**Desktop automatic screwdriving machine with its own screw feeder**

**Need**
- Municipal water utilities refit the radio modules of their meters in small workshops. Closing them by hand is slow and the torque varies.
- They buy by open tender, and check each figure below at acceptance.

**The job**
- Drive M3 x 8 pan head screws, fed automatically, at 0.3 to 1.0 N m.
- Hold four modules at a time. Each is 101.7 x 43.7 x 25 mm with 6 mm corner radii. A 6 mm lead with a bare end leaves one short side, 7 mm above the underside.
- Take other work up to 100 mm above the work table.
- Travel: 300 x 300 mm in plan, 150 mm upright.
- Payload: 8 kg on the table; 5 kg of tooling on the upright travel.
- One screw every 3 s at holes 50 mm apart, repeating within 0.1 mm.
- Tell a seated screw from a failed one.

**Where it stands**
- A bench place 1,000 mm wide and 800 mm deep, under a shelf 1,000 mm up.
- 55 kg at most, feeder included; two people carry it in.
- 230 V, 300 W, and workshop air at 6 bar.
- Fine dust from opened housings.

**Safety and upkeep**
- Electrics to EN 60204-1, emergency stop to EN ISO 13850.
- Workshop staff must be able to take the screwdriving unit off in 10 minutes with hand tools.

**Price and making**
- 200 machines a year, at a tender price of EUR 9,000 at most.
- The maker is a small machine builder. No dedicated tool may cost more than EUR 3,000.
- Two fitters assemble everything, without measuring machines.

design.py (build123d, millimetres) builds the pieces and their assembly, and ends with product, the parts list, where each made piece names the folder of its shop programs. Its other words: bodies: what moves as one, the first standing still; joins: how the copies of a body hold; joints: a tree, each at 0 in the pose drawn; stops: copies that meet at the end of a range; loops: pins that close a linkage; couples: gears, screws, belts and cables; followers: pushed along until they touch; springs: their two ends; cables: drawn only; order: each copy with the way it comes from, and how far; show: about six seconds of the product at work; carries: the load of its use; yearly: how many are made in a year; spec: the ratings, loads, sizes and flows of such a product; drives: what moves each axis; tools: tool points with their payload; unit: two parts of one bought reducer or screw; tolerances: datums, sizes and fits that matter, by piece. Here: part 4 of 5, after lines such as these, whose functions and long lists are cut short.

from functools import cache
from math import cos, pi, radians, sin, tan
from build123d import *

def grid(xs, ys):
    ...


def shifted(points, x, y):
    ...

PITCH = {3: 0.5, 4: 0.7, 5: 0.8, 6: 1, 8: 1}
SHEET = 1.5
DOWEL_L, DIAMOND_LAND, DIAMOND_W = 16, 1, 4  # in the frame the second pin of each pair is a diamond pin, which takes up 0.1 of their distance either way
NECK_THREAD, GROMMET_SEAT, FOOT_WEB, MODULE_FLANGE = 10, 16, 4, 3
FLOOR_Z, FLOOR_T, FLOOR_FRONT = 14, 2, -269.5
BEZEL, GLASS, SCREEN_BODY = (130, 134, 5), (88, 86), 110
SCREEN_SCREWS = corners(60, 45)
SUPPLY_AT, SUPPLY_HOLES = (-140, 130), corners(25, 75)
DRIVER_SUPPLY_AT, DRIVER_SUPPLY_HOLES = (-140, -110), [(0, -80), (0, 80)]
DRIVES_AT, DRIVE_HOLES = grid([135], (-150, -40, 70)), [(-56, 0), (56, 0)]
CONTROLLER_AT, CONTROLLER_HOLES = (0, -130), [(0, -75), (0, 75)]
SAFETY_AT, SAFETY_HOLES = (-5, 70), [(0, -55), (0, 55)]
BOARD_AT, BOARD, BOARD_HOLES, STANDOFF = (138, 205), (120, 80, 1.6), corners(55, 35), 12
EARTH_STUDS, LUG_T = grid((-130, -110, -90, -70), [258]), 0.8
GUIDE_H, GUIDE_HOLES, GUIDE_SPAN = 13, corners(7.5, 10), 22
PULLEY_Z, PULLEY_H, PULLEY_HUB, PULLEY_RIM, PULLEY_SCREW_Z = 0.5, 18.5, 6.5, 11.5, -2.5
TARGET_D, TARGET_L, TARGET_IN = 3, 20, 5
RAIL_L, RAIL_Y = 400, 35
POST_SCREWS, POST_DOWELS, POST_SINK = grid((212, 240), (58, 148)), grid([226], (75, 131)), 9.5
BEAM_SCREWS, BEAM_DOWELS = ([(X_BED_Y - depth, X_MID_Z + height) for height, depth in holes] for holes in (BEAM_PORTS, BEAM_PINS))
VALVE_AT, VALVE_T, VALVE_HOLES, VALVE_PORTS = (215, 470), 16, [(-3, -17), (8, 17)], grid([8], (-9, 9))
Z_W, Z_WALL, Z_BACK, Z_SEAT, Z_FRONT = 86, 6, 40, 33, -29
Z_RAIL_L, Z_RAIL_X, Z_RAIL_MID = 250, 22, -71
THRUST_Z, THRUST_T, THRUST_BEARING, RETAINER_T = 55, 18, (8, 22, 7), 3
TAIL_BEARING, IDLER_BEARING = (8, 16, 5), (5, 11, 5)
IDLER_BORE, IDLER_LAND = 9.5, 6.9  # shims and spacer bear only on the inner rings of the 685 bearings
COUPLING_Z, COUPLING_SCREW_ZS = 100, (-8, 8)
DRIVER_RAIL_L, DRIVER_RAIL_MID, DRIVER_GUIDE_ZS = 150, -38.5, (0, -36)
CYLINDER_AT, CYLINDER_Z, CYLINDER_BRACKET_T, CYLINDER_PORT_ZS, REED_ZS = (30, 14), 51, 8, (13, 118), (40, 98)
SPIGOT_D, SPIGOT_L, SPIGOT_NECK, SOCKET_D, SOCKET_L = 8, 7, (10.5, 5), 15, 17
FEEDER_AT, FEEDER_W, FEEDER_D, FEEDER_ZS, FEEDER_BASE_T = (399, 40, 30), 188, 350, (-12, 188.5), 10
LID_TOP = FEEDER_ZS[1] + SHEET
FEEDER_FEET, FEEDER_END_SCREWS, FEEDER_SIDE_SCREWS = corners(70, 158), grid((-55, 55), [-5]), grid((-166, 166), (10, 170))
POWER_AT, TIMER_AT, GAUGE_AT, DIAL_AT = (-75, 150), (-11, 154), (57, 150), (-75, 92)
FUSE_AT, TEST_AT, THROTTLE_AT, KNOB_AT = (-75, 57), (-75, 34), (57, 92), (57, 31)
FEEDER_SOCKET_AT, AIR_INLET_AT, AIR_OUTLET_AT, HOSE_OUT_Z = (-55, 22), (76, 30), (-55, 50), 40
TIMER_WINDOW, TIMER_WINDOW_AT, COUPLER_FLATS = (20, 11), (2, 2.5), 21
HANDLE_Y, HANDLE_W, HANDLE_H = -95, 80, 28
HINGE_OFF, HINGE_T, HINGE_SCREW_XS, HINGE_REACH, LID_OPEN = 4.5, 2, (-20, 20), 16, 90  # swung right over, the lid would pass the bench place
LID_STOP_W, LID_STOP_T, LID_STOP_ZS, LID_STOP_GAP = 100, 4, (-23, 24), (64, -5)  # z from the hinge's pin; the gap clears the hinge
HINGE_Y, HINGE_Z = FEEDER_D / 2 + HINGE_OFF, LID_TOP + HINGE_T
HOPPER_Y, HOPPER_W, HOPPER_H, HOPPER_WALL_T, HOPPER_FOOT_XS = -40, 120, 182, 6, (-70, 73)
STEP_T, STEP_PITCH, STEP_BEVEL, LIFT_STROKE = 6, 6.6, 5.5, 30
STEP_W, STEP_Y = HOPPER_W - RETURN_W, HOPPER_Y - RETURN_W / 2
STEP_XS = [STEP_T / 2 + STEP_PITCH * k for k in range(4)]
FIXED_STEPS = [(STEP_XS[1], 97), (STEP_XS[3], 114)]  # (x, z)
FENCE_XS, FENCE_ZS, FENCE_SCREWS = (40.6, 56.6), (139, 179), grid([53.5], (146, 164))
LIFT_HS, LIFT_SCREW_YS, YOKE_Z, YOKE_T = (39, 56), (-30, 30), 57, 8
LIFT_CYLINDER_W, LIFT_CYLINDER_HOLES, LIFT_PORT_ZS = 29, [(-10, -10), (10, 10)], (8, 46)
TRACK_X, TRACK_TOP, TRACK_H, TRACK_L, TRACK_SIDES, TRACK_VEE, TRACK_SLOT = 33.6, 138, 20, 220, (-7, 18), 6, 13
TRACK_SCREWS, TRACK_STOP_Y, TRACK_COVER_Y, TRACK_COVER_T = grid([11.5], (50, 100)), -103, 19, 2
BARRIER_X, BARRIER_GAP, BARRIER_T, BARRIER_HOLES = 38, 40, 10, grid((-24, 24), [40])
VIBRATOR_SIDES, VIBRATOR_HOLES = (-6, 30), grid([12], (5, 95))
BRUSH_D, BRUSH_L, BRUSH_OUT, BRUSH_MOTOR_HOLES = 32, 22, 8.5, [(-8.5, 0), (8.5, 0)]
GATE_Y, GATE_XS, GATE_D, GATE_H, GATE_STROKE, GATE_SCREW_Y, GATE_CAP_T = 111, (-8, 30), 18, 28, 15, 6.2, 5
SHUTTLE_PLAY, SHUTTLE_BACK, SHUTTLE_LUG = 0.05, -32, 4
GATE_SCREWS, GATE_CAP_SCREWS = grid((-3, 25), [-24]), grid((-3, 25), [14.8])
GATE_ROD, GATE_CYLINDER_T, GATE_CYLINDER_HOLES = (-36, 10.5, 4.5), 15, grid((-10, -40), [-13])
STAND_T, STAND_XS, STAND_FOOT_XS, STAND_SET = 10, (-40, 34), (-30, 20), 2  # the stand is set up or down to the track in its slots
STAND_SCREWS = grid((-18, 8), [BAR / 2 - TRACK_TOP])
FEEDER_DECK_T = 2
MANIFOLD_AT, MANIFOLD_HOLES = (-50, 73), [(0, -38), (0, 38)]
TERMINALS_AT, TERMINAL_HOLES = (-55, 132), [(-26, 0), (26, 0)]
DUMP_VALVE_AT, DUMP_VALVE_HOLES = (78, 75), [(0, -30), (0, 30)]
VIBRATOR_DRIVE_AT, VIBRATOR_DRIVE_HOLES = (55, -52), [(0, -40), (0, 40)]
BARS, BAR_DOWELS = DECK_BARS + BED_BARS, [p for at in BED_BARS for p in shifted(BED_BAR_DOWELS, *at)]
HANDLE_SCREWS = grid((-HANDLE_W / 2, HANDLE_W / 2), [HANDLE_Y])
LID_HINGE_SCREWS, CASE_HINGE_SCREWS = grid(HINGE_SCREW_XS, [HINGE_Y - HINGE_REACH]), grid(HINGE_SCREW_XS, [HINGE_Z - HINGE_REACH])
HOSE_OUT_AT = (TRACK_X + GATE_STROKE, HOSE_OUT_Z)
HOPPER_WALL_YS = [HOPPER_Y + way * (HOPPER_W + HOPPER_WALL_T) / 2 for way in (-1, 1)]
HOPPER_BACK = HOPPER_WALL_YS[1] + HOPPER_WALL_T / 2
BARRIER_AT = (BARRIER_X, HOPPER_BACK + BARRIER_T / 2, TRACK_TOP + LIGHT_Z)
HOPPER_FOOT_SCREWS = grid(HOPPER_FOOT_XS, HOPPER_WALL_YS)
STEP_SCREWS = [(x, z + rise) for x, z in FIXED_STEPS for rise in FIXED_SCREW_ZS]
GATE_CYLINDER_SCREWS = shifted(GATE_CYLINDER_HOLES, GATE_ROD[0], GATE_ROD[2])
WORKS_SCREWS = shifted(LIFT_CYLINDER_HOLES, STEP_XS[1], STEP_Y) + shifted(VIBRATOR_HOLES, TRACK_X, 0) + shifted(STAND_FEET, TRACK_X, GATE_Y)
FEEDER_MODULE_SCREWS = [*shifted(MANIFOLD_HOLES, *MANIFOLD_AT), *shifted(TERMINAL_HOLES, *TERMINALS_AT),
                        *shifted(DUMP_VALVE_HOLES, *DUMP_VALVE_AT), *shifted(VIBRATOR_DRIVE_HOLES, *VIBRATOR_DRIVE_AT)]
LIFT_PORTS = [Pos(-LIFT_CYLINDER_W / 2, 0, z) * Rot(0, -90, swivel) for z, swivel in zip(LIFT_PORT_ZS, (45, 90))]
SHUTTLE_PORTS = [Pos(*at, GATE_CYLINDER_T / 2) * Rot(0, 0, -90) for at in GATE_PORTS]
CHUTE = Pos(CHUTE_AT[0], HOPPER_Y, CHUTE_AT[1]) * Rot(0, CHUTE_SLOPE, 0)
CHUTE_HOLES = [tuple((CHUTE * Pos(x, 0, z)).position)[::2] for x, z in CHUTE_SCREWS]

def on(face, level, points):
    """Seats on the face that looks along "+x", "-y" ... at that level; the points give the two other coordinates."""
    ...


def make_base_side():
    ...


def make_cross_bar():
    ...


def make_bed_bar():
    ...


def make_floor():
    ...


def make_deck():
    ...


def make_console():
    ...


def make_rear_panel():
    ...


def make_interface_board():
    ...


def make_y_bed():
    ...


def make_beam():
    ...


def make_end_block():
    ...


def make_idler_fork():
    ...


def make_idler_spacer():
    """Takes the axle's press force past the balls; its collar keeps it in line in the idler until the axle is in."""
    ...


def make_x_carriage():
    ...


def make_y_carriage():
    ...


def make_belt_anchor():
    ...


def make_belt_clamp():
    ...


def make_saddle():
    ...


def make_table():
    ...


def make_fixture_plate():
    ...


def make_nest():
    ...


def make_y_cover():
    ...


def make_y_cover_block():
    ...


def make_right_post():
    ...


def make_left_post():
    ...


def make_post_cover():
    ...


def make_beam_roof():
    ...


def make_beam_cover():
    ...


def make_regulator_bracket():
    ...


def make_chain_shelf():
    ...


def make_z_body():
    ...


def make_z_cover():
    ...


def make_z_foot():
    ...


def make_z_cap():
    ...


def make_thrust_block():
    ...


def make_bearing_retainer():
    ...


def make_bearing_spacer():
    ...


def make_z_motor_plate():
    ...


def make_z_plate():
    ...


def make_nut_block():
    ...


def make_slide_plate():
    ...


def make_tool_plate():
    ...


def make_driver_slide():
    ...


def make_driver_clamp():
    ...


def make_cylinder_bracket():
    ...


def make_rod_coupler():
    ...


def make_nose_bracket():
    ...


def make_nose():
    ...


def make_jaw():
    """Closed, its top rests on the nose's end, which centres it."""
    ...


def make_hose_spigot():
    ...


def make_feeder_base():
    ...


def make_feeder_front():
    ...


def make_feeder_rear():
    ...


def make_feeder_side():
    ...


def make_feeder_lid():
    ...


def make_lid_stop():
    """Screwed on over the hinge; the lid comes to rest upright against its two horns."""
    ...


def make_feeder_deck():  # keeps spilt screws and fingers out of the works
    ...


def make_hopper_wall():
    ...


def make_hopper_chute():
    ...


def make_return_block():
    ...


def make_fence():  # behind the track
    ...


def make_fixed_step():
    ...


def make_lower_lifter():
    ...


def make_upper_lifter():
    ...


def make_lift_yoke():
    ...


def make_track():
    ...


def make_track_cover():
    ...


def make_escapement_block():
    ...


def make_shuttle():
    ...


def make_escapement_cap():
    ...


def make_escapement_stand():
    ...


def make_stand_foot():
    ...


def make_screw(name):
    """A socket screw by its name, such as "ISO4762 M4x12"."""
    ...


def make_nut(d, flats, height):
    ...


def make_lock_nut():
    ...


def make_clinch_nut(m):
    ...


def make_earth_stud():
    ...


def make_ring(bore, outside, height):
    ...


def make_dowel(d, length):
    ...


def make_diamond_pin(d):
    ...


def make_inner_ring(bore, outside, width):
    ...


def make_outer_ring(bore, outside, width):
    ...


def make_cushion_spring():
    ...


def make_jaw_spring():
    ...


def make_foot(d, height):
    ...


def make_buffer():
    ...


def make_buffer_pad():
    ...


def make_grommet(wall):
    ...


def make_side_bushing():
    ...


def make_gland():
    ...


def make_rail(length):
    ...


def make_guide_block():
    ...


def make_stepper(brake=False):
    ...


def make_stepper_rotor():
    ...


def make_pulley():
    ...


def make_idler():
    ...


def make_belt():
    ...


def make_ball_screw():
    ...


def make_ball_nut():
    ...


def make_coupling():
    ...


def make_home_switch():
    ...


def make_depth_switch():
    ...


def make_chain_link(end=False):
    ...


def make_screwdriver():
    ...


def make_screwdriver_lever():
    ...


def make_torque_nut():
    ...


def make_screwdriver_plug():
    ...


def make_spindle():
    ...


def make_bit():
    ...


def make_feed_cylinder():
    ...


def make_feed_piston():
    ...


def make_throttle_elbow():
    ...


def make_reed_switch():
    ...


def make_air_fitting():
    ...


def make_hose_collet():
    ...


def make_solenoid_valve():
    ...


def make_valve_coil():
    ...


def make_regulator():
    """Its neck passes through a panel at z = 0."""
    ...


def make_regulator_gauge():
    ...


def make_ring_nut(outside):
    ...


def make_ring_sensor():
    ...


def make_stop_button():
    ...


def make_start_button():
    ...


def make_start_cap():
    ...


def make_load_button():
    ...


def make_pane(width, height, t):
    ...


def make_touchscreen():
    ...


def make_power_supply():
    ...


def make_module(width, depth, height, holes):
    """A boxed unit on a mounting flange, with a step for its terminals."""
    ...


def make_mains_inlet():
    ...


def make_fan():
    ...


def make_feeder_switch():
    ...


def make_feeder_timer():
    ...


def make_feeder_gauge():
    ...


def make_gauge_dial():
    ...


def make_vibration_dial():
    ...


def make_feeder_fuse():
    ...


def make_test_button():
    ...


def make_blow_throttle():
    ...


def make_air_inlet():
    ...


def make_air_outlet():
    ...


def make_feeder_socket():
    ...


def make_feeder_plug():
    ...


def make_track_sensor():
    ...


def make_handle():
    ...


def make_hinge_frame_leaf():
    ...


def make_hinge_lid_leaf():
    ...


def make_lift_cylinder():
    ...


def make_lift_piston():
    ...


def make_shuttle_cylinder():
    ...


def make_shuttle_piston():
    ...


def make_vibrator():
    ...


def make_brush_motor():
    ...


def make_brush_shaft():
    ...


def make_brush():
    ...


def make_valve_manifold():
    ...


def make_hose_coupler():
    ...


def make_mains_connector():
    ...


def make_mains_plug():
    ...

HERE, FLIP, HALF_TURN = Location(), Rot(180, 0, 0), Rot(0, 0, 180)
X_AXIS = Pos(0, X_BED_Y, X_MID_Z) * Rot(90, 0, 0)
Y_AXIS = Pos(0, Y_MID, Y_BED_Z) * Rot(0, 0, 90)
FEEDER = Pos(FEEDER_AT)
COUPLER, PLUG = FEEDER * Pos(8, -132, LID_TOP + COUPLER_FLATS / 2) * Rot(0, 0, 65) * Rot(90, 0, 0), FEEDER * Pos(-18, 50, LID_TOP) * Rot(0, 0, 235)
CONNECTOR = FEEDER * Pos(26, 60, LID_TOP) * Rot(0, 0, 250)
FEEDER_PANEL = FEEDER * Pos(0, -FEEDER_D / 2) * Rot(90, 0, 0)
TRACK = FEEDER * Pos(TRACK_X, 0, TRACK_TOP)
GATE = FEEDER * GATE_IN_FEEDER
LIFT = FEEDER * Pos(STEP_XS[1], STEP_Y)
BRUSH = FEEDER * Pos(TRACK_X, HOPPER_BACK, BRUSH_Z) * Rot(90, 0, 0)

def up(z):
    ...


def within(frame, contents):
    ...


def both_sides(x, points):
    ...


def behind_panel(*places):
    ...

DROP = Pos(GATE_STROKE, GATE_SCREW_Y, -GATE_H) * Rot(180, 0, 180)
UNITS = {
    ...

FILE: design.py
    "feeder": within(FEEDER, {
        "Feeder base": HERE, "Feeder foot": on("+z", -FEEDER_BASE_T, FEEDER_FEET), "Foot screw": on("-z", -FEEDER_BASE_T - FOOT_WEB, FEEDER_FEET),
        "Feeder front": Pos(0, -FEEDER_D / 2), "Feeder rear": Pos(0, FEEDER_D / 2) * HALF_TURN,
        "Feeder side": [Pos(way * (FEEDER_W - SHEET) / 2, 0) for way in (-1, 1)],
        "Case screw": on("-y", -FEEDER_D / 2, FEEDER_END_SCREWS) + on("+y", FEEDER_D / 2, FEEDER_END_SCREWS), "Cover screw": both_sides(FEEDER_W / 2, FEEDER_SIDE_SCREWS),
        "Valve manifold": Pos(MANIFOLD_AT), "Terminal block": Pos(TERMINALS_AT), "Dump valve": Pos(DUMP_VALVE_AT), "Vibrator drive": Pos(VIBRATOR_DRIVE_AT),
        "Panel screw": on("+z", MODULE_FLANGE, FEEDER_MODULE_SCREWS),
        **dict.fromkeys(("Feeder socket", "Feeder plug"), on("+y", FEEDER_D / 2, [FEEDER_SOCKET_AT])), "Panel nut M16": on("-y", FEEDER_D / 2 - SHEET, [FEEDER_SOCKET_AT]),
        "Air inlet": on("+y", FEEDER_D / 2, [AIR_INLET_AT]), "Air outlet": on("+y", FEEDER_D / 2, [AIR_OUTLET_AT]),
        "Panel nut M12": on("-y", FEEDER_D / 2 - SHEET, [AIR_INLET_AT, AIR_OUTLET_AT]), "Hose grommet": on("+y", FEEDER_D / 2, [HOSE_OUT_AT]),
        "Lift cylinder": Pos(STEP_XS[1], STEP_Y), "Throttle elbow": [Pos(STEP_XS[1], STEP_Y) * at for at in LIFT_PORTS],
        "Vibrator": Pos(TRACK_X, 0), "Works screw": on("-z", -FEEDER_BASE_T, WORKS_SCREWS),
        "Hinge frame leaf": Pos(0, HINGE_Y, HINGE_Z), "Lid stop": Pos(0, FEEDER_D / 2 + HINGE_T, HINGE_Z),
        "Lid stop screw": on("+y", FEEDER_D / 2 + HINGE_T + LID_STOP_T, CASE_HINGE_SCREWS)}),
    "front nuts": within(FEEDER, {"Clinch nut M3": both_sides(2 * SHEET - FEEDER_W / 2, FEEDER_SIDE_SCREWS[:2])}),
    "rear nuts": within(FEEDER, {"Clinch nut M3": both_sides(2 * SHEET - FEEDER_W / 2, FEEDER_SIDE_SCREWS[2:]) + on("-y", FEEDER_D / 2 - SHEET, CASE_HINGE_SCREWS)}),
    "feeder panel": within(FEEDER_PANEL, {
        "Feeder switch": Pos(POWER_AT), "Feeder timer": Pos(TIMER_AT), "Timer display": Pos(TIMER_AT) * Pos(*TIMER_WINDOW_AT, 7), "Panel nut M22": behind_panel(POWER_AT, TIMER_AT),
        "Feeder gauge": Pos(GAUGE_AT), "Gauge dial": Pos(*GAUGE_AT, 3), "Panel nut M40": behind_panel(GAUGE_AT),
        "Vibration dial": Pos(DIAL_AT), "Feeder fuse": Pos(FUSE_AT), "Test button": Pos(TEST_AT), "Blow throttle": Pos(THROTTLE_AT),
        "Panel nut M10": behind_panel(DIAL_AT, FUSE_AT, TEST_AT, THROTTLE_AT), "Regulator": Pos(*KNOB_AT, -SHEET) * Rot(0, 0, -45), "Feeder regulator nut": Pos(KNOB_AT)}),
    "hopper": within(FEEDER, {
        "Hopper wall": [Pos(0, y) for y in HOPPER_WALL_YS], "Hopper foot screw": on("-z", -FEEDER_BASE_T, HOPPER_FOOT_SCREWS), "Hopper chute": CHUTE,
        "Fixed step": [Pos(x, STEP_Y, z) for x, z in FIXED_STEPS], "Return block": Pos(0, HOPPER_Y + HOPPER_W / 2), "Fence": Pos(0, HOPPER_Y),
        "Lock nut": on("+y", HOPPER_Y - HOPPER_W / 2 + SHEET, CHUTE_HOLES) + on("-y", HOPPER_Y + HOPPER_W / 2 - SHEET, CHUTE_HOLES),
        "Hopper screw": on("-y", HOPPER_WALL_YS[0] - HOPPER_WALL_T / 2, STEP_SCREWS + FENCE_SCREWS + CHUTE_HOLES) + on("+y", HOPPER_BACK, FENCE_SCREWS + CHUTE_HOLES),
        "Return screw": on("+y", HOPPER_BACK, STEP_SCREWS),
        "Track sensor": Pos(BARRIER_AT), "Sensor screw": on("+y", HOPPER_BACK + BARRIER_T, shifted(BARRIER_HOLES, *BARRIER_AT[::2])),
        "Feeder deck": up(HOPPER_H), "Case screw": on("+z", HOPPER_H + FEEDER_DECK_T, HOPPER_FOOT_SCREWS)}),
    "lift": within(LIFT, {
        "Lift piston": HERE, "Lift yoke": up(YOKE_Z), "Yoke screw": up(YOKE_Z + YOKE_T),
        "Lower lifter": Pos(-STEP_PITCH, 0, YOKE_Z + YOKE_T), "Upper lifter": Pos(STEP_PITCH, 0, YOKE_Z + YOKE_T),
        "Lifter screw": on("-z", YOKE_Z, grid((-STEP_PITCH, STEP_PITCH), LIFT_SCREW_YS))}),
    "brush motor": within(BRUSH, {"Brush motor": HERE, "Brush motor screw": on("+z", HOPPER_WALL_T, BRUSH_MOTOR_HOLES)}),
    "brush": within(BRUSH, {"Brush shaft": HERE, "Brush": up(BRUSH_OUT)}),
    "track": within(TRACK, {"Track": HERE, "Track stop": Pos(0, TRACK_STOP_Y), "Track cover": HERE, "Track screw": on("+z", TRACK_COVER_T, TRACK_SCREWS)}),
    "escapement": within(GATE, {
        "Stand foot": HERE, "Stand screw": on("+y", GATE_D + STAND_T, STAND_SCREWS),
        "Escapement stand": HERE, "Escapement block": HERE, "Escapement cap": HERE, "Shuttle cylinder": Pos(GATE_ROD),
        "Escapement screw": on("-y", 0, GATE_SCREWS) + on("-y", GATE_D - GATE_CYLINDER_T, GATE_CYLINDER_SCREWS), "Escapement cap screw": on("+z", GATE_CAP_T, GATE_CAP_SCREWS),
        "Air fitting": Pos(GATE_STROKE, GATE_SCREW_Y, GATE_CAP_T), "Hose spigot": DROP, "Hose collet": DROP * up(SOCKET_L), "Throttle elbow": [Pos(GATE_ROD) * at for at in SHUTTLE_PORTS]}),

    "shuttle": within(GATE, {"Shuttle": HERE, "Shuttle piston": Pos(GATE_ROD), "Shuttle nut": on("-x", SHUTTLE_BACK, [GATE_ROD[1:]]) + on("+x", SHUTTLE_BACK + SHUTTLE_LUG, [GATE_ROD[1:]])}),
    "lid": within(FEEDER * up(LID_TOP), {
        "Feeder lid": HERE, "Handle": Pos(0, HANDLE_Y), "Panel screw": on("-z", -SHEET, HANDLE_SCREWS),
        "Hinge lid leaf": Pos(0, HINGE_Y, HINGE_T), "Hinge screw": on("+z", HINGE_T, LID_HINGE_SCREWS), "Clinch nut M3": on("-z", -SHEET, LID_HINGE_SCREWS)}),
    "cords": {"Hose coupler": [COUPLER], "Mains plug": [PLUG], "Mains connector": [CONNECTOR]},
}


def places(piece):
    return [at for unit in UNITS.values() for at in unit.get(piece, [])]


def placed(piece, shape):
    return [at * shape for at in places(piece)]


SCREWS = {piece: size for size, pieces in {
    "ISO4762 M3x6": ["Slide screw"],
    "ISO4762 M3x8": ["Rail screw", "Anchor screw"],
    "ISO4762 M3x12": ["Belt clamp screw", "Hopper screw", "Escapement cap screw"],
    "ISO4762 M3x16": ["Cover block screw", "Hopper foot screw", "Lifter screw"],
    "ISO4762 M3x20": ["Carriage screw", "Valve screw", "Ring sensor screw"],
    "ISO4762 M3x25": ["Driver clamp screw", "Escapement screw"],
    "ISO4762 M3x30": ["Track screw"],
    "ISO4762 M3x40": ["Return screw"],
    "ISO4762 M4x8": ["Fork screw"],
    "ISO4762 M4x12": ["Motor screw", "Toe screw", "Slide plate screw"],
    "ISO4762 M4x16": ["Bed screw", "Z mount screw", "Works screw", "Tool plate screw"],
    "ISO4762 M4x20": ["Tension screw"],
    "ISO4762 M4x25": ["Nut block screw"],
    "ISO4762 M4x40": ["End block screw"],
    "ISO4762 M5x16": ["Saddle screw", "Table screw", "Fixture screw"],
    "ISO4762 M5x20": ["Beam screw", "Stand screw"],
    "ISO4762 M6x20": ["Post screw"],
    "ISO4762 M6x35": ["Cushion screw"],
    "ISO7380 M3x5": ["Touchscreen screw", "Short chain screw"],
    "ISO7380 M3x6": ["Cover screw", "Console screw", "Case screw", "Board screw", "Hinge screw"],
    "ISO7380 M3x8": ["Chain screw", "Retainer screw", "Beam cover screw", "Z cover screw"],
    "ISO7380 M3x10": ["Lid stop screw"],
    "ISO7380 M3x12": ["Switch screw", "Brush motor screw"],
    "ISO7380 M3x16": ["Z foot screw", "Sensor screw"],
    "ISO7380 M4x6": ["Supply screw"],
    "ISO7380 M4x8": ["Shelf screw", "Module screw", "Earth screw"],
    "ISO7380 M4x10": ["Panel screw", "Foot screw"],
    "ISO7380 M4x16": ["Ball nut screw"],
    "ISO7380 M4x20": ["Fan screw"],
    "ISO7380 M6x20": ["Bar screw"],
    "ISO10642 M3x8": ["Z strip screw"],
    "ISO10642 M3x16": ["Bracket screw"],
    "ISO10642 M4x12": ["Deck screw", "Nest screw"],
    "ISO10642 M4x16": ["Z body screw", "Yoke screw"],
    "ISO4026 M3x20": ["Track stop"],
    "ISO4026 M4x5": ["Set screw"],
    "ISO4026 M4x8": ["Coupling screw"],
}.items() for piece in pieces}


def screws(piece):
    return placed(piece, make_screw(SCREWS[piece]))


if __name__ == "__main__":
    assembly = Compound(children=[
        *placed("Floor", make_floor()),  # Floor
        *placed("Clinch nut M4", make_clinch_nut(4)),  # Clinch nut M4
        *placed("Earth stud", make_earth_stud()),  # Earth stud
        *placed("Earth terminal", make_ring(4.3, 9, LUG_T)),  # Earth terminal
        *placed("Earth nut", make_nut(4, 7, 3.2)),  # Earth nut
        *placed("Base foot", make_foot(30, FLOOR_Z)),  # Base foot
        *screws("Foot screw"),  # Foot screw
        *placed("Base side", make_base_side()),  # Base side
        *screws("Panel screw"),  # Panel screw
        *placed("Side bushing", make_side_bushing()),  # Side bushing
        *placed("Cross bar", make_cross_bar()),  # Cross bar
        *placed("Bed bar", make_bed_bar()),  # Bed bar
        *screws("Bar screw"),  # Bar screw
        *placed("Y bed", make_y_bed()),  # Y bed
        *screws("Bed screw"),  # Bed screw
        *placed("Deck", make_deck()),  # Deck
        *screws("Deck screw"),  # Deck screw
        *placed("Y cover block", make_y_cover_block()),  # Y cover block
        *screws("Cover block screw"),  # Cover block screw
        *placed("Y cover", make_y_cover()),  # Y cover
        *screws("Cover screw"),  # Cover screw
        *placed("Power supply", make_power_supply()),  # Power supply
        *screws("Supply screw"),  # Supply screw
        *placed("Screwdriver supply", make_module(65, 150, 40, DRIVER_SUPPLY_HOLES)),  # Screwdriver supply
        *placed("Stepper drive", make_module(102, 75, 34, DRIVE_HOLES)),  # Stepper drive
        *placed("Motion controller", make_module(90, 140, 28, CONTROLLER_HOLES)),  # Motion controller
        *placed("Safety relay", make_module(90, 100, 26, SAFETY_HOLES)),  # Safety relay
        *screws("Module screw"),  # Module screw
        *screws("Earth screw"),  # Earth screw
        *placed("Standoff", make_ring(3, 4.2, STANDOFF)),  # Standoff
        *placed("Interface board", make_interface_board()),  # Interface board
        *screws("Board screw"),  # Board screw
        *placed("Rear panel", make_rear_panel()),  # Rear panel
        *placed("Mains inlet", make_mains_inlet()),  # Mains inlet
        *placed("Clinch nut M3", make_clinch_nut(3)),  # Clinch nut M3
        *placed("Fan", make_fan()),  # Fan
        *screws("Fan screw"),  # Fan screw
        *placed("Fan nut", make_nut(4, 7, 3.2)),  # Fan nut
        *placed("Cable gland", make_gland()),  # Cable gland
        *placed("Gland nut", make_nut(12, 18, 6)),  # Gland nut
        *placed("Console", make_console()),  # Console
        *screws("Console screw"),  # Console screw
        *placed("Emergency stop button", make_stop_button()),  # Emergency stop button
        *placed("Panel nut M22", make_nut(22, 27, 3)),  # Panel nut M22
        *placed("Start button", make_start_button()),  # Start button
        *placed("Start cap", make_start_cap()),  # Start cap
        *placed("Panel nut M19", make_nut(19, 22, 3)),  # Panel nut M19
        *placed("Load button", make_load_button()),  # Load button
        *placed("Load cap", make_pane(11, 14, 4)),  # Load cap
        *placed("Panel nut M12", make_nut(12, 15, 3)),  # Panel nut M12
        *placed("Touchscreen", make_touchscreen()),  # Touchscreen
        *placed("Touchscreen glass", make_pane(*GLASS, 1)),  # Touchscreen glass
        *screws("Touchscreen screw"),  # Touchscreen screw
        *placed("Long rail", make_rail(RAIL_L)),  # Long rail
        *screws("Rail screw"),  # Rail screw
        *placed("Belt", make_belt()),  # Belt
        *screws("Motor screw"),  # Motor screw
        *screws("End block screw"),  # End block screw
        *screws("Toe screw"),  # Toe screw
        *screws("Fork screw"),  # Fork screw
        *screws("Tension screw"),  # Tension screw
        *placed("End block", make_end_block()),  # End block
        *placed("Buffer", make_buffer()),  # Buffer
        *placed("Home switch", make_home_switch()),  # Home switch
        *screws("Switch screw"),  # Switch screw
        *placed("Stepper motor", make_stepper()),  # Stepper motor
        *placed("Stepper rotor", make_stepper_rotor()),  # Stepper rotor
        *placed("Pulley", make_pulley()),  # Pulley
        *screws("Set screw"),  # Set screw
        *placed("Idler fork", make_idler_fork()),  # Idler fork
        *placed("Idler axle", make_dowel(5, 26)),  # Idler axle
        *placed("Idler inner ring", make_inner_ring(*IDLER_BEARING)),  # Idler inner ring
        *placed("Idler spacer", make_idler_spacer()),  # Idler spacer
        *placed("Idler shim", make_ring(5, IDLER_LAND, 0.5)),  # Idler shim
        *placed("Idler", make_idler()),  # Idler
        *placed("Idler outer ring", make_outer_ring(*IDLER_BEARING)),  # Idler outer ring
        *placed("Guide block", make_guide_block()),  # Guide block
        *placed("Y carriage", make_y_carriage()),  # Y carriage
        *screws("Carriage screw"),  # Carriage screw
        *placed("Belt anchor", make_belt_anchor()),  # Belt anchor
        *screws("Anchor screw"),  # Anchor screw
        *placed("Belt clamp", make_belt_clamp()),  # Belt clamp
        *screws("Belt clamp screw"),  # Belt clamp screw
        *placed("Switch target", make_dowel(TARGET_D, TARGET_L)),  # Switch target
        *placed("Small dowel", make_dowel(4, 12)),  # Small dowel
        *placed("Saddle", make_saddle()),  # Saddle
        *screws("Saddle screw"),  # Saddle screw
        *placed("Dowel", make_dowel(5, DOWEL_L)),  # Dowel
        *placed("Diamond pin", make_diamond_pin(5)),  # Diamond pin
        *placed("Table", make_table()),  # Table
        *screws("Table screw"),  # Table screw
        *placed("Fixture plate", make_fixture_plate()),  # Fixture plate
        *screws("Fixture screw"),  # Fixture screw
        *placed("Nest", make_nest()),  # Nest
        *screws("Nest screw"),  # Nest screw
        *placed("Left post", make_left_post()),  # Left post
        *placed("Right post", make_right_post()),  # Right post
        *screws("Post screw"),  # Post screw
        *placed("Beam", make_beam()),  # Beam
        *screws("Beam screw"),  # Beam screw
        *placed("Beam cover", make_beam_cover()),  # Beam cover
        *screws("Beam cover screw"),  # Beam cover screw
        *placed("Post cover", make_post_cover()),  # Post cover
        *placed("Beam roof", make_beam_roof()),  # Beam roof
        *placed("Ring sensor", make_ring_sensor()),  # Ring sensor
        *screws("Ring sensor screw"),  # Ring sensor screw
        *placed("Solenoid valve", make_solenoid_valve()),  # Solenoid valve
        *placed("Valve coil", make_valve_coil()),  # Valve coil
        *screws("Valve screw"),  # Valve screw
        *placed("Air fitting", make_air_fitting()),  # Air fitting
        *placed("Regulator bracket", make_regulator_bracket()),  # Regulator bracket
        *placed("Regulator", make_regulator()),  # Regulator
        *placed("Regulator gauge", make_regulator_gauge()),  # Regulator gauge
        *placed("Regulator nut", make_ring_nut(28)),  # Regulator nut
        *placed("X carriage", make_x_carriage()),  # X carriage
        *placed("Chain end", make_chain_link(end=True)),  # Chain end
        *placed("Chain link", make_chain_link()),  # Chain link
        *screws("Chain screw"),  # Chain screw
        *screws("Short chain screw"),  # Short chain screw
        *placed("Z body", make_z_body()),  # Z body
        *screws("Z body screw"),  # Z body screw
        *placed("Z rail", make_rail(Z_RAIL_L)),  # Z rail
        *placed("Thrust block", make_thrust_block()),  # Thrust block
        *placed("Thrust outer ring", make_outer_ring(*THRUST_BEARING)),  # Thrust outer ring
        *placed("Bearing retainer", make_bearing_retainer()),  # Bearing retainer
        *screws("Retainer screw"),  # Retainer screw
        *placed("Z motor plate", make_z_motor_plate()),  # Z motor plate
        *placed("Z motor", make_stepper(brake=True)),  # Z motor
        *screws("Z mount screw"),  # Z mount screw
        *placed("Z foot", make_z_foot()),  # Z foot
        *placed("Tail outer ring", make_outer_ring(*TAIL_BEARING)),  # Tail outer ring
        *placed("Buffer pad", make_buffer_pad()),  # Buffer pad
        *screws("Z foot screw"),  # Z foot screw
        *placed("Z cap", make_z_cap()),  # Z cap
        *placed("Z cover", make_z_cover()),  # Z cover
        *screws("Case screw"),  # Case screw
        *screws("Z cover screw"),  # Z cover screw
        *screws("Z strip screw"),  # Z strip screw
        *placed("Head grommet", make_grommet(Z_BACK - Z_SEAT)),  # Head grommet
        *placed("Chain shelf", make_chain_shelf()),  # Chain shelf
        *screws("Shelf screw"),  # Shelf screw
        *placed("Z motor rotor", make_stepper_rotor()),  # Z motor rotor
        *placed("Coupling", make_coupling()),  # Coupling
        *screws("Coupling screw"),  # Coupling screw
        *placed("Ball screw", make_ball_screw()),  # Ball screw
        *placed("Thrust inner ring", make_inner_ring(*THRUST_BEARING)),  # Thrust inner ring
        *placed("Tail inner ring", make_inner_ring(*TAIL_BEARING)),  # Tail inner ring
        *placed("Bearing spacer", make_bearing_spacer()),  # Bearing spacer
        *placed("Bearing lock nut", make_nut(8, 13, 6.8)),  # Bearing lock nut
        *placed("Z plate", make_z_plate()),  # Z plate
        *screws("Slide screw"),  # Slide screw
        *placed("Nut block", make_nut_block()),  # Nut block
        *screws("Nut block screw"),  # Nut block screw
        *placed("Ball nut", make_ball_nut()),  # Ball nut
        *screws("Ball nut screw"),  # Ball nut screw
        *placed("Slide plate", make_slide_plate()),  # Slide plate
        *screws("Slide plate screw"),  # Slide plate screw
        *screws("Tool plate screw"),  # Tool plate screw
        *placed("Tool plate", make_tool_plate()),  # Tool plate
        *placed("Driver rail", make_rail(DRIVER_RAIL_L)),  # Driver rail
        *placed("Cylinder bracket", make_cylinder_bracket()),  # Cylinder bracket
        *placed("Nose bracket", make_nose_bracket()),  # Nose bracket
        *screws("Bracket screw"),  # Bracket screw
        *placed("Depth switch", make_depth_switch()),  # Depth switch
        *screws("Sensor screw"),  # Sensor screw
        *placed("Feed cylinder", make_feed_cylinder()),  # Feed cylinder
        *placed("Cylinder nut", make_nut(16, 24, 8)),  # Cylinder nut
        *placed("Throttle elbow", make_throttle_elbow()),  # Throttle elbow
        *placed("Reed switch", make_reed_switch()),  # Reed switch
        *placed("Nose", make_nose()),  # Nose
        *placed("Hose spigot", make_hose_spigot()),  # Hose spigot
        *placed("Hose collet", make_hose_collet()),  # Hose collet
        *placed("Jaw pin", make_dowel(2, 16)),  # Jaw pin
        *placed("Jaw spring", make_jaw_spring()),  # Jaw spring
        *placed("Jaw", make_jaw()),  # Jaw
        *placed("Driver slide", make_driver_slide()),  # Driver slide
        *placed("Driver clamp", make_driver_clamp()),  # Driver clamp
        *screws("Driver clamp screw"),  # Driver clamp screw
        *placed("Screwdriver", make_screwdriver()),  # Screwdriver
        *placed("Screwdriver lever", make_screwdriver_lever()),  # Screwdriver lever
        *placed("Torque nut", make_torque_nut()),  # Torque nut
        *placed("Screwdriver plug", make_screwdriver_plug()),  # Screwdriver plug
        *placed("Feed piston", make_feed_piston()),  # Feed piston
        *placed("Rod nut", make_nut(6, 10, 3)),  # Rod nut
        *placed("Rod coupler", make_rod_coupler()),  # Rod coupler
        *placed("Cushion spring", make_cushion_spring()),  # Cushion spring
        *screws("Cushion screw"),  # Cushion screw
        *placed("Spindle", make_spindle()),  # Spindle
        *placed("Bit", make_bit()),  # Bit
        *placed("Feeder base", make_feeder_base()),  # Feeder base
        *placed("Feeder foot", make_foot(20, FEEDER_AT[2] - FEEDER_BASE_T)),  # Feeder foot
        *placed("Feeder front", make_feeder_front()),  # Feeder front
        *placed("Feeder rear", make_feeder_rear()),  # Feeder rear
        *placed("Feeder side", make_feeder_side()),  # Feeder side
        *placed("Valve manifold", make_valve_manifold()),  # Valve manifold
        *placed("Terminal block", make_module(42, 24, 22, TERMINAL_HOLES)),  # Terminal block
        *placed("Dump valve", make_module(22, 50, 45, DUMP_VALVE_HOLES)),  # Dump valve
        *placed("Vibrator drive", make_module(45, 70, 26, VIBRATOR_DRIVE_HOLES)),  # Vibrator drive
        *placed("Feeder socket", make_feeder_socket()),  # Feeder socket
        *placed("Feeder plug", make_feeder_plug()),  # Feeder plug
        *placed("Panel nut M16", make_nut(16, 19, 3)),  # Panel nut M16
        *placed("Air inlet", make_air_inlet()),  # Air inlet
        *placed("Air outlet", make_air_outlet()),  # Air outlet
        *placed("Hose grommet", make_grommet(SHEET)),  # Hose grommet
        *placed("Lift cylinder", make_lift_cylinder()),  # Lift cylinder
        *placed("Vibrator", make_vibrator()),  # Vibrator
        *screws("Works screw"),  # Works screw
        *placed("Hinge frame leaf", make_hinge_frame_leaf()),  # Hinge frame leaf
        *screws("Hinge screw"),  # Hinge screw
        *placed("Lid stop", make_lid_stop()),  # Lid stop
        *screws("Lid stop screw"),  # Lid stop screw
        *placed("Feeder switch", make_feeder_switch()),  # Feeder switch
        *placed("Feeder timer", make_feeder_timer()),  # Feeder timer
        *placed("Timer display", make_pane(*TIMER_WINDOW, 0.8)),  # Timer display
        *placed("Feeder gauge", make_feeder_gauge()),  # Feeder gauge
        *placed("Gauge dial", make_gauge_dial()),  # Gauge dial
        *placed("Panel nut M40", make_nut(40, 46, 3)),  # Panel nut M40
        *placed("Vibration dial", make_vibration_dial()),  # Vibration dial
        *placed("Feeder fuse", make_feeder_fuse()),  # Feeder fuse
        *placed("Test button", make_test_button()),  # Test button
        *placed("Blow throttle", make_blow_throttle()),  # Blow throttle
        *placed("Panel nut M10", make_nut(10, 13, 3)),  # Panel nut M10
        *placed("Feeder regulator nut", make_ring_nut(34)),  # Feeder regulator nut
        *placed("Hopper wall", make_hopper_wall()),  # Hopper wall
        *screws("Hopper foot screw"),  # Hopper foot screw
        *placed("Hopper chute", make_hopper_chute()),  # Hopper chute
        *placed("Fixed step", make_fixed_step()),  # Fixed step
        *placed("Return block", make_return_block()),  # Return block
        *screws("Return screw"),  # Return screw
        *placed("Fence", make_fence()),  # Fence
        *placed("Feeder deck", make_feeder_deck()),  # Feeder deck
        *placed("Lock nut", make_lock_nut()),  # Lock nut
        *screws("Hopper screw"),  # Hopper screw
        *placed("Lift piston", make_lift_piston()),  # Lift piston
        *placed("Lift yoke", make_lift_yoke()),  # Lift yoke
        *screws("Yoke screw"),  # Yoke screw
        *placed("Lower lifter", make_lower_lifter()),  # Lower lifter
        *placed("Upper lifter", make_upper_lifter()),  # Upper lifter
        *screws("Lifter screw"),  # Lifter screw
        *placed("Brush motor", make_brush_motor()),  # Brush motor
        *screws("Brush motor screw"),  # Brush motor screw
        *placed("Brush shaft", make_brush_shaft()),  # Brush shaft
        *placed("Brush", make_brush()),  # Brush
        *placed("Track", make_track()),  # Track
        *screws("Track stop"),  # Track stop
        *placed("Track cover", make_track_cover()),  # Track cover
        *screws("Track screw"),  # Track screw
        *placed("Track sensor", make_track_sensor()),  # Track sensor
        *placed("Stand foot", make_stand_foot()),  # Stand foot
        *screws("Stand screw"),  # Stand screw
        *placed("Escapement stand", make_escapement_stand()),  # Escapement stand
        *placed("Escapement block", make_escapement_block()),  # Escapement block
        *placed("Escapement cap", make_escapement_cap()),  # Escapement cap
        *placed("Shuttle cylinder", make_shuttle_cylinder()),  # Shuttle cylinder
        *screws("Escapement screw"),  # Escapement screw
        *screws("Escapement cap screw"),  # Escapement cap screw
        *placed("Shuttle", make_shuttle()),  # Shuttle
        *placed("Shuttle piston", make_shuttle_piston()),  # Shuttle piston
        *placed("Shuttle nut", make_nut(4, 7, 2.2)),  # Shuttle nut
        *placed("Feeder lid", make_feeder_lid()),  # Feeder lid
        *placed("Handle", make_handle()),  # Handle
        *placed("Hinge lid leaf", make_hinge_lid_leaf()),  # Hinge lid leaf
        *placed("Hose coupler", make_hose_coupler()),  # Hose coupler
        *placed("Mains plug", make_mains_plug()),  # Mains plug
        *placed("Mains connector", make_mains_connector()),  # Mains connector
    ])


# ======== The pieces

ALUMINIUM, SHEET_ALUMINIUM, PROFILE, STEEL = "aluminium 6061-T6", "aluminium 5052-H32", "aluminium 6063-T6", "steel DC01"
WHITE, GREY, BLACK, BLUE = "#dedee0 paint", "#7d787c paint", "black plastic", "#1d1da8 plastic"
MADE = [
    (ALUMINIUM, "aluminium", ["Cross bar", "Bed bar", "Y bed", "End block", "Idler fork", "X carriage", "Y carriage", "Belt anchor", "Belt clamp", "Saddle", "Table", "Y cover block",
                              "Z foot", "Thrust block", "Z motor plate", "Z plate", "Nut block", "Slide plate", "Tool plate", "Driver slide", "Driver clamp", "Cylinder bracket", "Nose bracket",
                              "Feeder base", "Hopper wall", "Return block", "Fence", "Lift yoke", "Escapement cap", "Escapement stand", "Stand foot", "Lid stop"]),
    (ALUMINIUM, WHITE, ["Base side", "Deck", "Left post", "Right post"]),
    (PROFILE, "black anodised aluminium", ["Beam"]),
    (PROFILE, "aluminium", ["Z body"]),
    (SHEET_ALUMINIUM, "aluminium", ["Z cover", "Z cap", "Feeder deck"]),
    (SHEET_ALUMINIUM, GREY, ["Feeder lid"]),
    (SHEET_ALUMINIUM, WHITE, ["Floor", "Beam cover"]),
    (STEEL, WHITE, ["Console", "Rear panel", "Post cover", "Beam roof"]),
    ("mild steel S235", WHITE, ["Y cover"]),
    ("mild steel S235", "zinc steel", ["Chain shelf", "Regulator bracket"]),
    (STEEL, GREY, ["Feeder front", "Feeder rear", "Feeder side"]),
    ("stainless steel 304", "stainless steel", ["Hopper chute", "Bearing retainer", "Fixed step", "Lower lifter", "Upper lifter", "Track cover"]),
    ("stainless steel 303", "stainless steel", ["Bearing spacer", "Idler spacer", "Rod coupler", "Hose spigot"]),
    ("alloy steel 42CrMo4", "nickel steel", ["Nose", "Jaw", "Track", "Escapement block", "Shuttle"]),
    ("phenolic laminate", "#a3a27f plastic", ["Fixture plate", "Nest"]),
    ("FR4", "green plastic", ["Interface board"]),
]


def unit(name, finish, grams, *threads, material=None):
    return {"bought": name, "finish": finish, "grams": grams, **({"material": material} if material else {}), **({"threads": sum(threads, [])} if threads else {})}


def threads(male, seats, d, length, pitch=None):
    return [{"male": male, "d": d, "pitch": pitch or PITCH[d], "from": list(at.position), "to": list((at * up(-length)).position)} for at in seats]


def neck(d):
    return threads(True, [HERE], d, NECK_THREAD, 1)


GUIDE = "MGN12 profile rail with MGN12C blocks"
STEPPER = "NEMA 23 stepper motor 57 x 56, 1.3 N m, 2.8 A"
BRAKED_STEPPER = "NEMA 23 stepper motor 57 x 56, 1.3 N m, 2.8 A, with 24 V power-off brake 1 N m"
BALL_SCREW = "ball screw SFS1210, 12 mm, lead 10, with machined ends"
THRUST = "angular contact ball bearing 708A, 8 x 22 x 7"
DRIVER = "electric screwdriver with brushless gear motor 30 V 60 W and clutch 0.2 to 1.6 N m, 1000 rpm, with PH1 bit"
FEED_CYLINDER, LIFT_CYLINDER, SHUTTLE_CYLINDER = "air cylinder ISO 6432, bore 16, stroke 60", "compact air cylinder, bore 16, stroke 30", "free-mount air cylinder, bore 10, stroke 15"
BRUSH_MOTOR = "gear motor 25 mm, 24 V 3 W, 100 rpm, 0.15 N m, with suppression capacitors"
CHAIN = "drag chain 18 x 25, pitch 35, with end brackets"
AIR_VALVE, AIR_REGULATOR = "5/2 solenoid valve M5, 24 V 2.5 W", "air regulator 0.05 to 0.85 MPa"
TOUCHSCREEN = "touchscreen panel 24 V 6 W"
START, LOAD = "push button 19 mm, two contacts, 24 V 3 A", "square push button 12 mm, 24 V 1 A"
TIMER, GAUGE, HINGE = "panel timer 24 V, 22 mm mount", "panel pressure gauge 40 mm, 1 MPa", "torque hinge 60 mm, 2 N m"
BOUGHT = {
    "Long rail": unit(GUIDE, "steel", 260), "Z rail": unit(GUIDE, "steel", 162), "Driver rail": unit(GUIDE, "steel", 98),
    "Guide block": unit(GUIDE, "steel", 34, threads(False, on("+z", GUIDE_H, GUIDE_HOLES), 3, 4)),
    "Stepper motor": unit(STEPPER, "black paint", 480), "Stepper rotor": unit(STEPPER, "steel", 240),
    "Z motor": unit(BRAKED_STEPPER, "black paint", 780), "Z motor rotor": unit(BRAKED_STEPPER, "steel", 240),
    "Pulley": unit("toothed pulley HTD 3M, 20 teeth, 15 wide, bore 8", "aluminium", 16, threads(False, on("+x", 9, [(0, PULLEY_SCREW_Z)]) + on("+y", 9, [(0, PULLEY_SCREW_Z)]), 4, 5)),
    "Idler": unit("toothed idler pulley HTD 3M, 20 teeth, 15 wide", "aluminium", 9),
    "Belt": unit("open-ended toothed belt HTD 3M-15, 3 mm pitch, steel cord, cut to 263 teeth", "black rubber", 30, material="rubber"),
    "Idler inner ring": {"bought": "BEARING 685"}, "Idler outer ring": {"bought": "BEARING 685"},
    "Tail inner ring": {"bought": "BEARING 688"}, "Tail outer ring": {"bought": "BEARING 688"},
    "Thrust inner ring": unit(THRUST, "steel", 4), "Thrust outer ring": unit(THRUST, "steel", 8),
    "Idler shim": unit("shim washer DIN 988 5 x 7 x 0.5", "steel", 0.1),
    "Idler axle": {"bought": "ISO2338 5x26"}, "Dowel": {"bought": "ISO2338 5x16"}, "Small dowel": {"bought": "ISO2338 4x12"}, "Jaw pin": {"bought": "ISO2338 2x16"},
    "Switch target": {"bought": "ISO2338 3x20"}, "Diamond pin": unit("straight diamond locating pin 5 x 16, shank m6, head f7, hardened", "steel", 2),
    "Ball screw": unit(BALL_SCREW, "steel", 240, threads(True, [up(COUPLING_Z - 13)], 8, 10)), "Ball nut": unit(BALL_SCREW, "steel", 160),
    "Coupling": unit("flexible shaft coupling 25 x 30, bores 8", "aluminium", 32, threads(False, on("-y", -12.5, grid([0], COUPLING_SCREW_ZS)), 4, 8.5)),
    "Bearing lock nut": {"bought": "ISO4032 M8x1, thread lock"}, "Rod nut": {"bought": "ISO4035 M6"}, "Shuttle nut": {"bought": "ISO4035 M4"},
    "Cylinder nut": {"bought": "ISO4035 M16x1.5"}, "Gland nut": {"bought": "ISO4035 M12x1.5"}, "Cable gland": {"bought": "GLAND M12"}, "Standoff": {"bought": "STANDOFF M3x12"},
    "Clinch nut M3": {"bought": "CLINCH M3"}, "Clinch nut M4": {"bought": "CLINCH M4"}, "Earth stud": {"bought": "STUD M4x10"},
    "Earth nut": {"bought": "ISO4032 M4"}, "Fan nut": {"bought": "ISO4032 M4, thread lock"}, "Lock nut": {"bought": "ISO10511 M3"},
    "Hose collet": unit("press-in push-fit cartridge for 8 mm tube, with grab ring, seal and release collar", "brass", 4),
    "Buffer": unit("urethane buffer 15 x 14, 90 Shore A, with M4 stud", "black rubber", 5, threads(True, [HERE], 4, 8)), "Buffer pad": {"bought": "FOOT 10x3"},
    "Base foot": unit("rubber foot 30 x 14 with steel washer", "black rubber", 12), "Feeder foot": unit("rubber foot 20 x 20 with steel washer", "black rubber", 7),
    "Side bushing": unit("push-in cable bushing 32 x 10", "black rubber", 3, material="rubber"),
    "Head grommet": unit("grommet 16 for a 7 mm wall", "black rubber", 2, material="rubber"), "Hose grommet": unit("grommet 16 for 1.5 mm sheet", "black rubber", 1, material="rubber"),
    "Home switch": unit("slotted photo sensor, slot 5 mm, 24 V NPN, with lead", BLACK, 8),
    "Track sensor": unit("fork light barrier, opening 40 mm, 24 V NPN", "black paint", 45),
    "Depth switch": unit("block inductive proximity switch 8 x 12 x 16, range 2.5 mm, 24 V NPN", BLACK, 6),
    "Ring sensor": unit("inductive ring sensor for 8 mm hose, 24 V NPN", BLACK, 25),
    "Reed switch": unit("cylinder reed switch 24 V with band clip", BLACK, 6) | {"flexible": True},  # only its band bends
    "Chain link": unit(CHAIN, BLACK, 9, material="PA6"), "Chain end": unit(CHAIN, BLACK, 9, material="PA6"),
    "Screwdriver": unit(DRIVER, "#e0731c plastic", 310), "Screwdriver lever": unit(DRIVER, BLACK, 5), "Torque nut": unit(DRIVER, BLACK, 60),
    "Screwdriver plug": unit(DRIVER, BLACK, 10), "Spindle": unit(DRIVER, "steel", 25), "Bit": unit(DRIVER, "steel", 15),
    "Feed cylinder": unit(FEED_CYLINDER, "stainless steel", 85, threads(True, [HERE], 16, 16, 1.5), threads(False, on("+x", 8.6, grid([0], CYLINDER_PORT_ZS)), 5, 4.5)),
    "Feed piston": unit(FEED_CYLINDER, "chrome", 35, threads(True, [up(-21)], 6, 16)),
    "Throttle elbow": unit("one-way throttle elbow M5 for 4 mm tube", BLACK, 8, threads(True, [HERE], 5, 3.5)),
    "Air fitting": unit("push-in fitting M5 for 4 mm tube", "brass", 5, threads(True, [HERE], 5, 4)),
    "Solenoid valve": unit(AIR_VALVE, "aluminium", 60, threads(False, on("-y", -13.5, VALVE_PORTS) + on("+y", 13.5, [(VALVE_T / 2, 0)]), 5, 5)), "Valve coil": unit(AIR_VALVE, BLACK, 55),
    "Regulator": unit(AIR_REGULATOR, BLACK, 90, threads(True, [up(11)], 22, 11, 1)), "Regulator gauge": unit(AIR_REGULATOR, BLACK, 45),
    **{name: unit("regulator ring nut M22 x 1", finish, 3, threads(False, [FLIP], 22, 8, 1)) for name, finish in (("Regulator nut", "#a3262f plastic"), ("Feeder regulator nut", BLACK))},
    **{f"Panel nut M{d}": unit(f"panel nut M{d} x 1", "zinc steel", d / 5, threads(False, [FLIP], d, 3, 1)) for d in (10, 12, 16, 19, 22, 40)},
    "Emergency stop button": unit("latching emergency stop button 22 mm, two normally closed contacts, 24 V 6 A", "#c0222c plastic", 45, neck(22)),
    "Start button": unit(START, "chrome", 20, neck(19)), "Start cap": unit(START, "#2f7058 plastic", 1),
    "Load button": unit(LOAD, BLACK, 6, neck(12)), "Load cap": unit(LOAD, "#23a03c plastic", 1),
    "Touchscreen": unit(TOUCHSCREEN, "#5563b4 plastic", 300, threads(False, on("-z", 0, SCREEN_SCREWS), 3, 4.3)), "Touchscreen glass": unit(TOUCHSCREEN, "#c4c6cf plastic", 20),
    "Power supply": unit("enclosed power supply 230 V to 24 V 8.8 A 200 W", "aluminium", 660, threads(False, on("-z", 0, SUPPLY_HOLES), 4, 5.5)),
    "Screwdriver supply": unit("screwdriver power supply 230 V to 30 V 60 W with start input and clutch output", BLACK, 350),
    "Stepper drive": unit("microstepping drive 20 to 50 V, 4.2 A", "black paint", 280), "Motion controller": unit("three-axis motion controller 24 V, 16 inputs, 12 outputs", "grey plastic", 260),
    "Safety relay": unit("two-channel safety relay 24 V with monitored reset, three force-guided contacts 8 A, 250 V", "#d8b820 plastic", 190),
    "Mains inlet": unit("mains inlet IEC C14 with switch and 3.15 A fuse, 250 V", BLACK, 35), "Earth terminal": unit("toothed ring terminal M4", "brass", 0.3),
    "Fan": unit("fan 60 x 15, 24 V 2 W", BLACK, 35),
    "Feeder switch": unit("lit latching switch 22 mm, 24 V 3 A", "#5a1622 plastic", 20, neck(22)),
    "Feeder timer": unit(TIMER, "#8c8260 plastic", 35, neck(22)), "Timer display": unit(TIMER, BLACK, 1),
    "Feeder gauge": unit(GAUGE, "chrome", 70, neck(40)), "Gauge dial": unit(GAUGE, "white plastic", 2),
    "Vibration dial": unit("potentiometer 10 k with dial", BLACK, 20, neck(10)), "Feeder fuse": unit("panel fuse holder with 2 A fuse", BLACK, 6, neck(10)),
    "Test button": unit("push button 10 mm, 24 V 1 A", "chrome", 8, neck(10)), "Blow throttle": unit("panel needle valve for 4 mm tube", "chrome", 22, neck(10)),
    "Vibrator drive": unit("variable-frequency vibrator drive 24 V 1 A", "aluminium", 90), "Dump valve": unit("3/2 exhausting solenoid valve, normally closed, 24 V 2.5 W", "aluminium", 95),
    "Feeder socket": unit("circular panel socket GX16, 10 pins, 125 V 4 A", "chrome", 9, neck(16), threads(True, [up(8)], 16, 6, 1)),
    "Feeder plug": unit("circular plug GX16 with cable clamp, 10 pins, 125 V 4 A", "chrome", 16, threads(False, [up(3) * FLIP], 16, 5, 1)),
    "Air inlet": unit("bulkhead air plug M12 with push-in outlet", "chrome", 25, neck(12)), "Air outlet": unit("push-in bulkhead union M12 for 4 mm tube", "chrome", 14, neck(12)),
    "Hose coupler": unit("quick coupler for 8 mm air hose", "chrome", 70),
    "Mains plug": unit("moulded mains plug 250 V 10 A with strain relief", BLACK, 28), "Mains connector": unit("moulded IEC C13 connector 250 V 10 A with strain relief", BLACK, 22),
    "Handle": unit("bow handle 80 mm, M4", "chrome", 42, threads(False, on("-z", 0, grid((-HANDLE_W / 2, HANDLE_W / 2), [0])), 4, 10)),
    "Hinge frame leaf": unit(HINGE, "stainless steel", 40), "Hinge lid leaf": unit(HINGE, "stainless steel", 24),
    "Lift cylinder": unit(LIFT_CYLINDER, "aluminium", 90, threads(False, on("-z", 0, LIFT_CYLINDER_HOLES), 4, 8), threads(False, LIFT_PORTS, 5, 4.5)),
    "Lift piston": unit(LIFT_CYLINDER, "chrome", 22, threads(False, [up(YOKE_Z)], 4, 10)),
    "Shuttle cylinder": unit(SHUTTLE_CYLINDER, "aluminium", 45, threads(False, SHUTTLE_PORTS, 5, 4.5)),
    "Shuttle piston": unit(SHUTTLE_CYLINDER, "chrome", 7, threads(True, on("+x", 11, [(0, 0)]), 4, 10)),
    "Vibrator": unit("linear feeder vibrator 24 V 15 W", "grey paint", 1500, threads(False, on("+z", TRACK_TOP - TRACK_H, TRACK_SCREWS), 3, 10), threads(False, on("-z", 0, VIBRATOR_HOLES), 4, 8)),
    "Brush motor": unit(BRUSH_MOTOR, "steel", 85, threads(False, on("+z", 0, BRUSH_MOTOR_HOLES), 3, 7)), "Brush shaft": unit(BRUSH_MOTOR, "steel", 7),
    "Brush": unit("nylon roller brush 32 x 22, D bore 4", BLACK, 5, material="PA6"),
    "Valve manifold": unit("manifold of three 5/2 solenoid valves, 24 V 2.5 W each", "aluminium", 420), "Terminal block": unit("terminal block, 12 ways", "grey plastic", 35),
}
BRIGHT = ("Console screw", "Deck screw", "Case screw", "Z cover screw", "Z strip screw", "Earth screw")
LOCKED = ("Set screw", "Coupling screw", "Cushion screw", "Rail screw", "Belt clamp screw", "Track screw", "Track stop", "Works screw", "Stand screw", "Yoke screw", "Shelf screw")  # they turn or shake
PIECES = {
    **{name: {"folder": name.lower().replace(" ", "_"), "material": material, "finish": finish} for material, finish, names in MADE for name in names},
    **{name: {"folder": name.lower().replace(" ", "_"), "material": "spring steel", "finish": "steel"} for name in ("Cushion spring", "Jaw spring")},
    **BOUGHT,
    **{name: {"bought": size + ", thread lock" * (name in LOCKED), "finish": "zinc steel" if name in BRIGHT else "blackened steel"} for name, size in SCREWS.items()},
}


def copies(name, *pieces):
    """The names of the copies in a sub-assembly: of these pieces, or of all."""
    earlier = list(UNITS.values())[:list(UNITS).index(name)]
    return [f"{piece}-{sum(len(other.get(piece, [])) for other in earlier) + k + 1}" for piece in pieces or UNITS[name] for k in range(len(UNITS[name][piece]))]


def the(name, piece):
    return copies(name, piece)[0]


# ======== Order of assembly

UP, DOWN, LEFT, RIGHT, FRONT, BACK = (0, 0, 1), (0, 0, -1), (-1, 0, 0), (1, 0, 0), (0, -1, 0), (0, 1, 0)


def point(frame, *at):
    return [round(v, 3) for v in (frame * Pos(*at or (0, 0, 0))).position]


def heading(frame, way=UP):
    return tuple(round(v, 5) for v in (frame * Pos(way)).position - frame.position)


def put(names, way, travel=80):
    return {"put": [names] if isinstance(names, str) else names, "from": way, "travel": travel}


def fit(name, *items):
    """Steps for pieces of a sub-assembly: each comes down its own axis, or as (piece, way) or (piece, way, travel) says."""
    steps = []
    for item in items:
        if isinstance(item, tuple):
            steps.append(put(copies(name, item[0]), *item[1:]))
            continue
        ways = {}
        for copy, at in zip(copies(name, item), UNITS[name][item]):
            ways.setdefault(heading(at), []).append(copy)
        travel = int(SCREWS[item].split("x")[1]) + 12 if item in SCREWS else 50
        steps += [put(names, way, travel) for way, names in ways.items()]
    return steps


def aside(name, steps, way, travel=80):
    return [{"group": name, "steps": steps}, put("@" + name, way, travel)]


def belt_axis_steps(n, axis):
    out, back, along, across = (heading(axis, way) for way in (UP, DOWN, RIGHT, BACK))
    rings, blocks = zip(copies(f"{n} fork", "Idler inner ring"), copies(f"{n} idler", "Idler outer ring")), copies(f"{n} slide", "Guide block")
    lower, upper = (put(list(pair), way) for pair, way in zip(rings, (back, out)))
    idler = [*fit(f"{n} idler", "Idler"), lower, *fit(f"{n} fork", "Idler spacer"), upper]
    return [
        *fit(f"{n} axis", "Long rail", "Rail screw"), put(blocks[:2], along, 280), put(blocks[2:], along, 280),
        *aside(f"{n} motor", [put([the(f"{n} motor", "Stepper motor"), the(f"{n} rotor", "Stepper rotor")], out), *fit(f"{n} rotor", "Pulley", "Set screw")], back),
        *fit(f"{n} axis", "Motor screw"),
        *aside(f"{n} fork", [*fit(f"{n} fork", "Idler fork"), *aside(f"{n} idler", idler, along), *fit(f"{n} fork", ("Idler shim", across), ("Idler axle", back))], out),
        *fit(f"{n} axis", "Fork screw"), *aside(f"{n} home end", fit(f"{n} home end", "End block", "Buffer", "Home switch", "Switch screw"), out),
        *aside(f"{n} far end", fit(f"{n} far end", "End block", "Buffer"), out), *fit(f"{n} axis", "End block screw", "Toe screw"),
        {"put": copies(f"{n} axis", "Belt"), "in_place": "threaded"}, *fit(f"{n} axis", "Tension screw"),
        *fit(f"{n} slide", "Belt anchor", "Belt clamp", "Belt clamp screw", f"{n.upper()} carriage", "Carriage screw", "Anchor screw", "Small dowel", "Switch target"),
    ]


def earthing(outside):
    return ("Earth stud", outside, 20), "Earth terminal", "Earth nut"


def bar_steps(piece, *bars):
    return [*fit("base", (piece, UP)), put([f"Bar screw-{k}" for k in bars], LEFT, 30), put([f"Bar screw-{k + len(BARS)}" for k in bars], RIGHT, 30)]


BASE_STEPS = [
    *fit("base", "Floor", "Clinch nut M4", *earthing(DOWN)), *fit("board", ("Standoff", DOWN)), *fit("base", ("Base foot", DOWN), "Foot screw"),
    *fit("electrics", *UNITS["electrics"]), *fit("board", "Interface board", "Board screw"),
    *fit("base", ("Base side", UP), "Panel screw", "Side bushing"), *bar_steps("Bed bar", 3, 4), *fit("base", "Dowel", "Diamond pin", "Small dowel"), *fit("frame earth", *UNITS["frame earth"]),
    *aside("y axis", [*fit("base", "Y bed"), *belt_axis_steps("y", Y_AXIS)], UP, 130), *fit("base", "Bed screw"), *bar_steps("Cross bar", 1, 2),
    *fit("base", "Deck", "Deck screw", "Y cover block", "Cover block screw"),
    *fit("saddle", *UNITS["saddle"]), *fit("y cover", ("Y cover", UP), "Cover screw"), *fit("table", *UNITS["table"]),
]

GANTRY_STEPS = [
    *(put(pin, way) for pin, way in zip(copies("gantry", "Diamond pin"), (LEFT, RIGHT))),
    *fit("gantry", "Dowel", ("Left post", LEFT)), put(copies("gantry", "Post screw")[:len(POST_SCREWS)], LEFT, 32),
    *aside("x axis", [*fit("gantry", "Beam", "Small dowel"), *belt_axis_steps("x", X_AXIS)], RIGHT, 30), put(copies("gantry", "Beam screw")[:len(BEAM_SCREWS)], LEFT, 32),
    *fit("gantry", ("Right post", RIGHT)), put(copies("gantry", "Post screw")[len(POST_SCREWS):] + copies("gantry", "Beam screw")[len(BEAM_SCREWS):], RIGHT, 32),
    *fit("gantry", "Beam cover", "Beam cover screw"),
    *fit("left duct", ("Post cover", RIGHT, 30), "Cover screw"), *fit("right duct", ("Post cover", LEFT, 30), "Cover screw"), *fit("roof", *UNITS["roof"]),
    put(copies("valve", "Solenoid valve", "Valve coil"), RIGHT), *fit("valve", "Valve screw", "Air fitting"),
    *fit("regulator", ("Regulator bracket", RIGHT), "Panel screw"), put(copies("regulator", "Regulator", "Regulator gauge"), DOWN), *fit("regulator", "Regulator nut"),
]
THRUST_PINS, MOTOR_PINS, FOOT_PINS = (copies("z unit", "Small dowel")[k:k + 2] for k in (0, 2, 4))
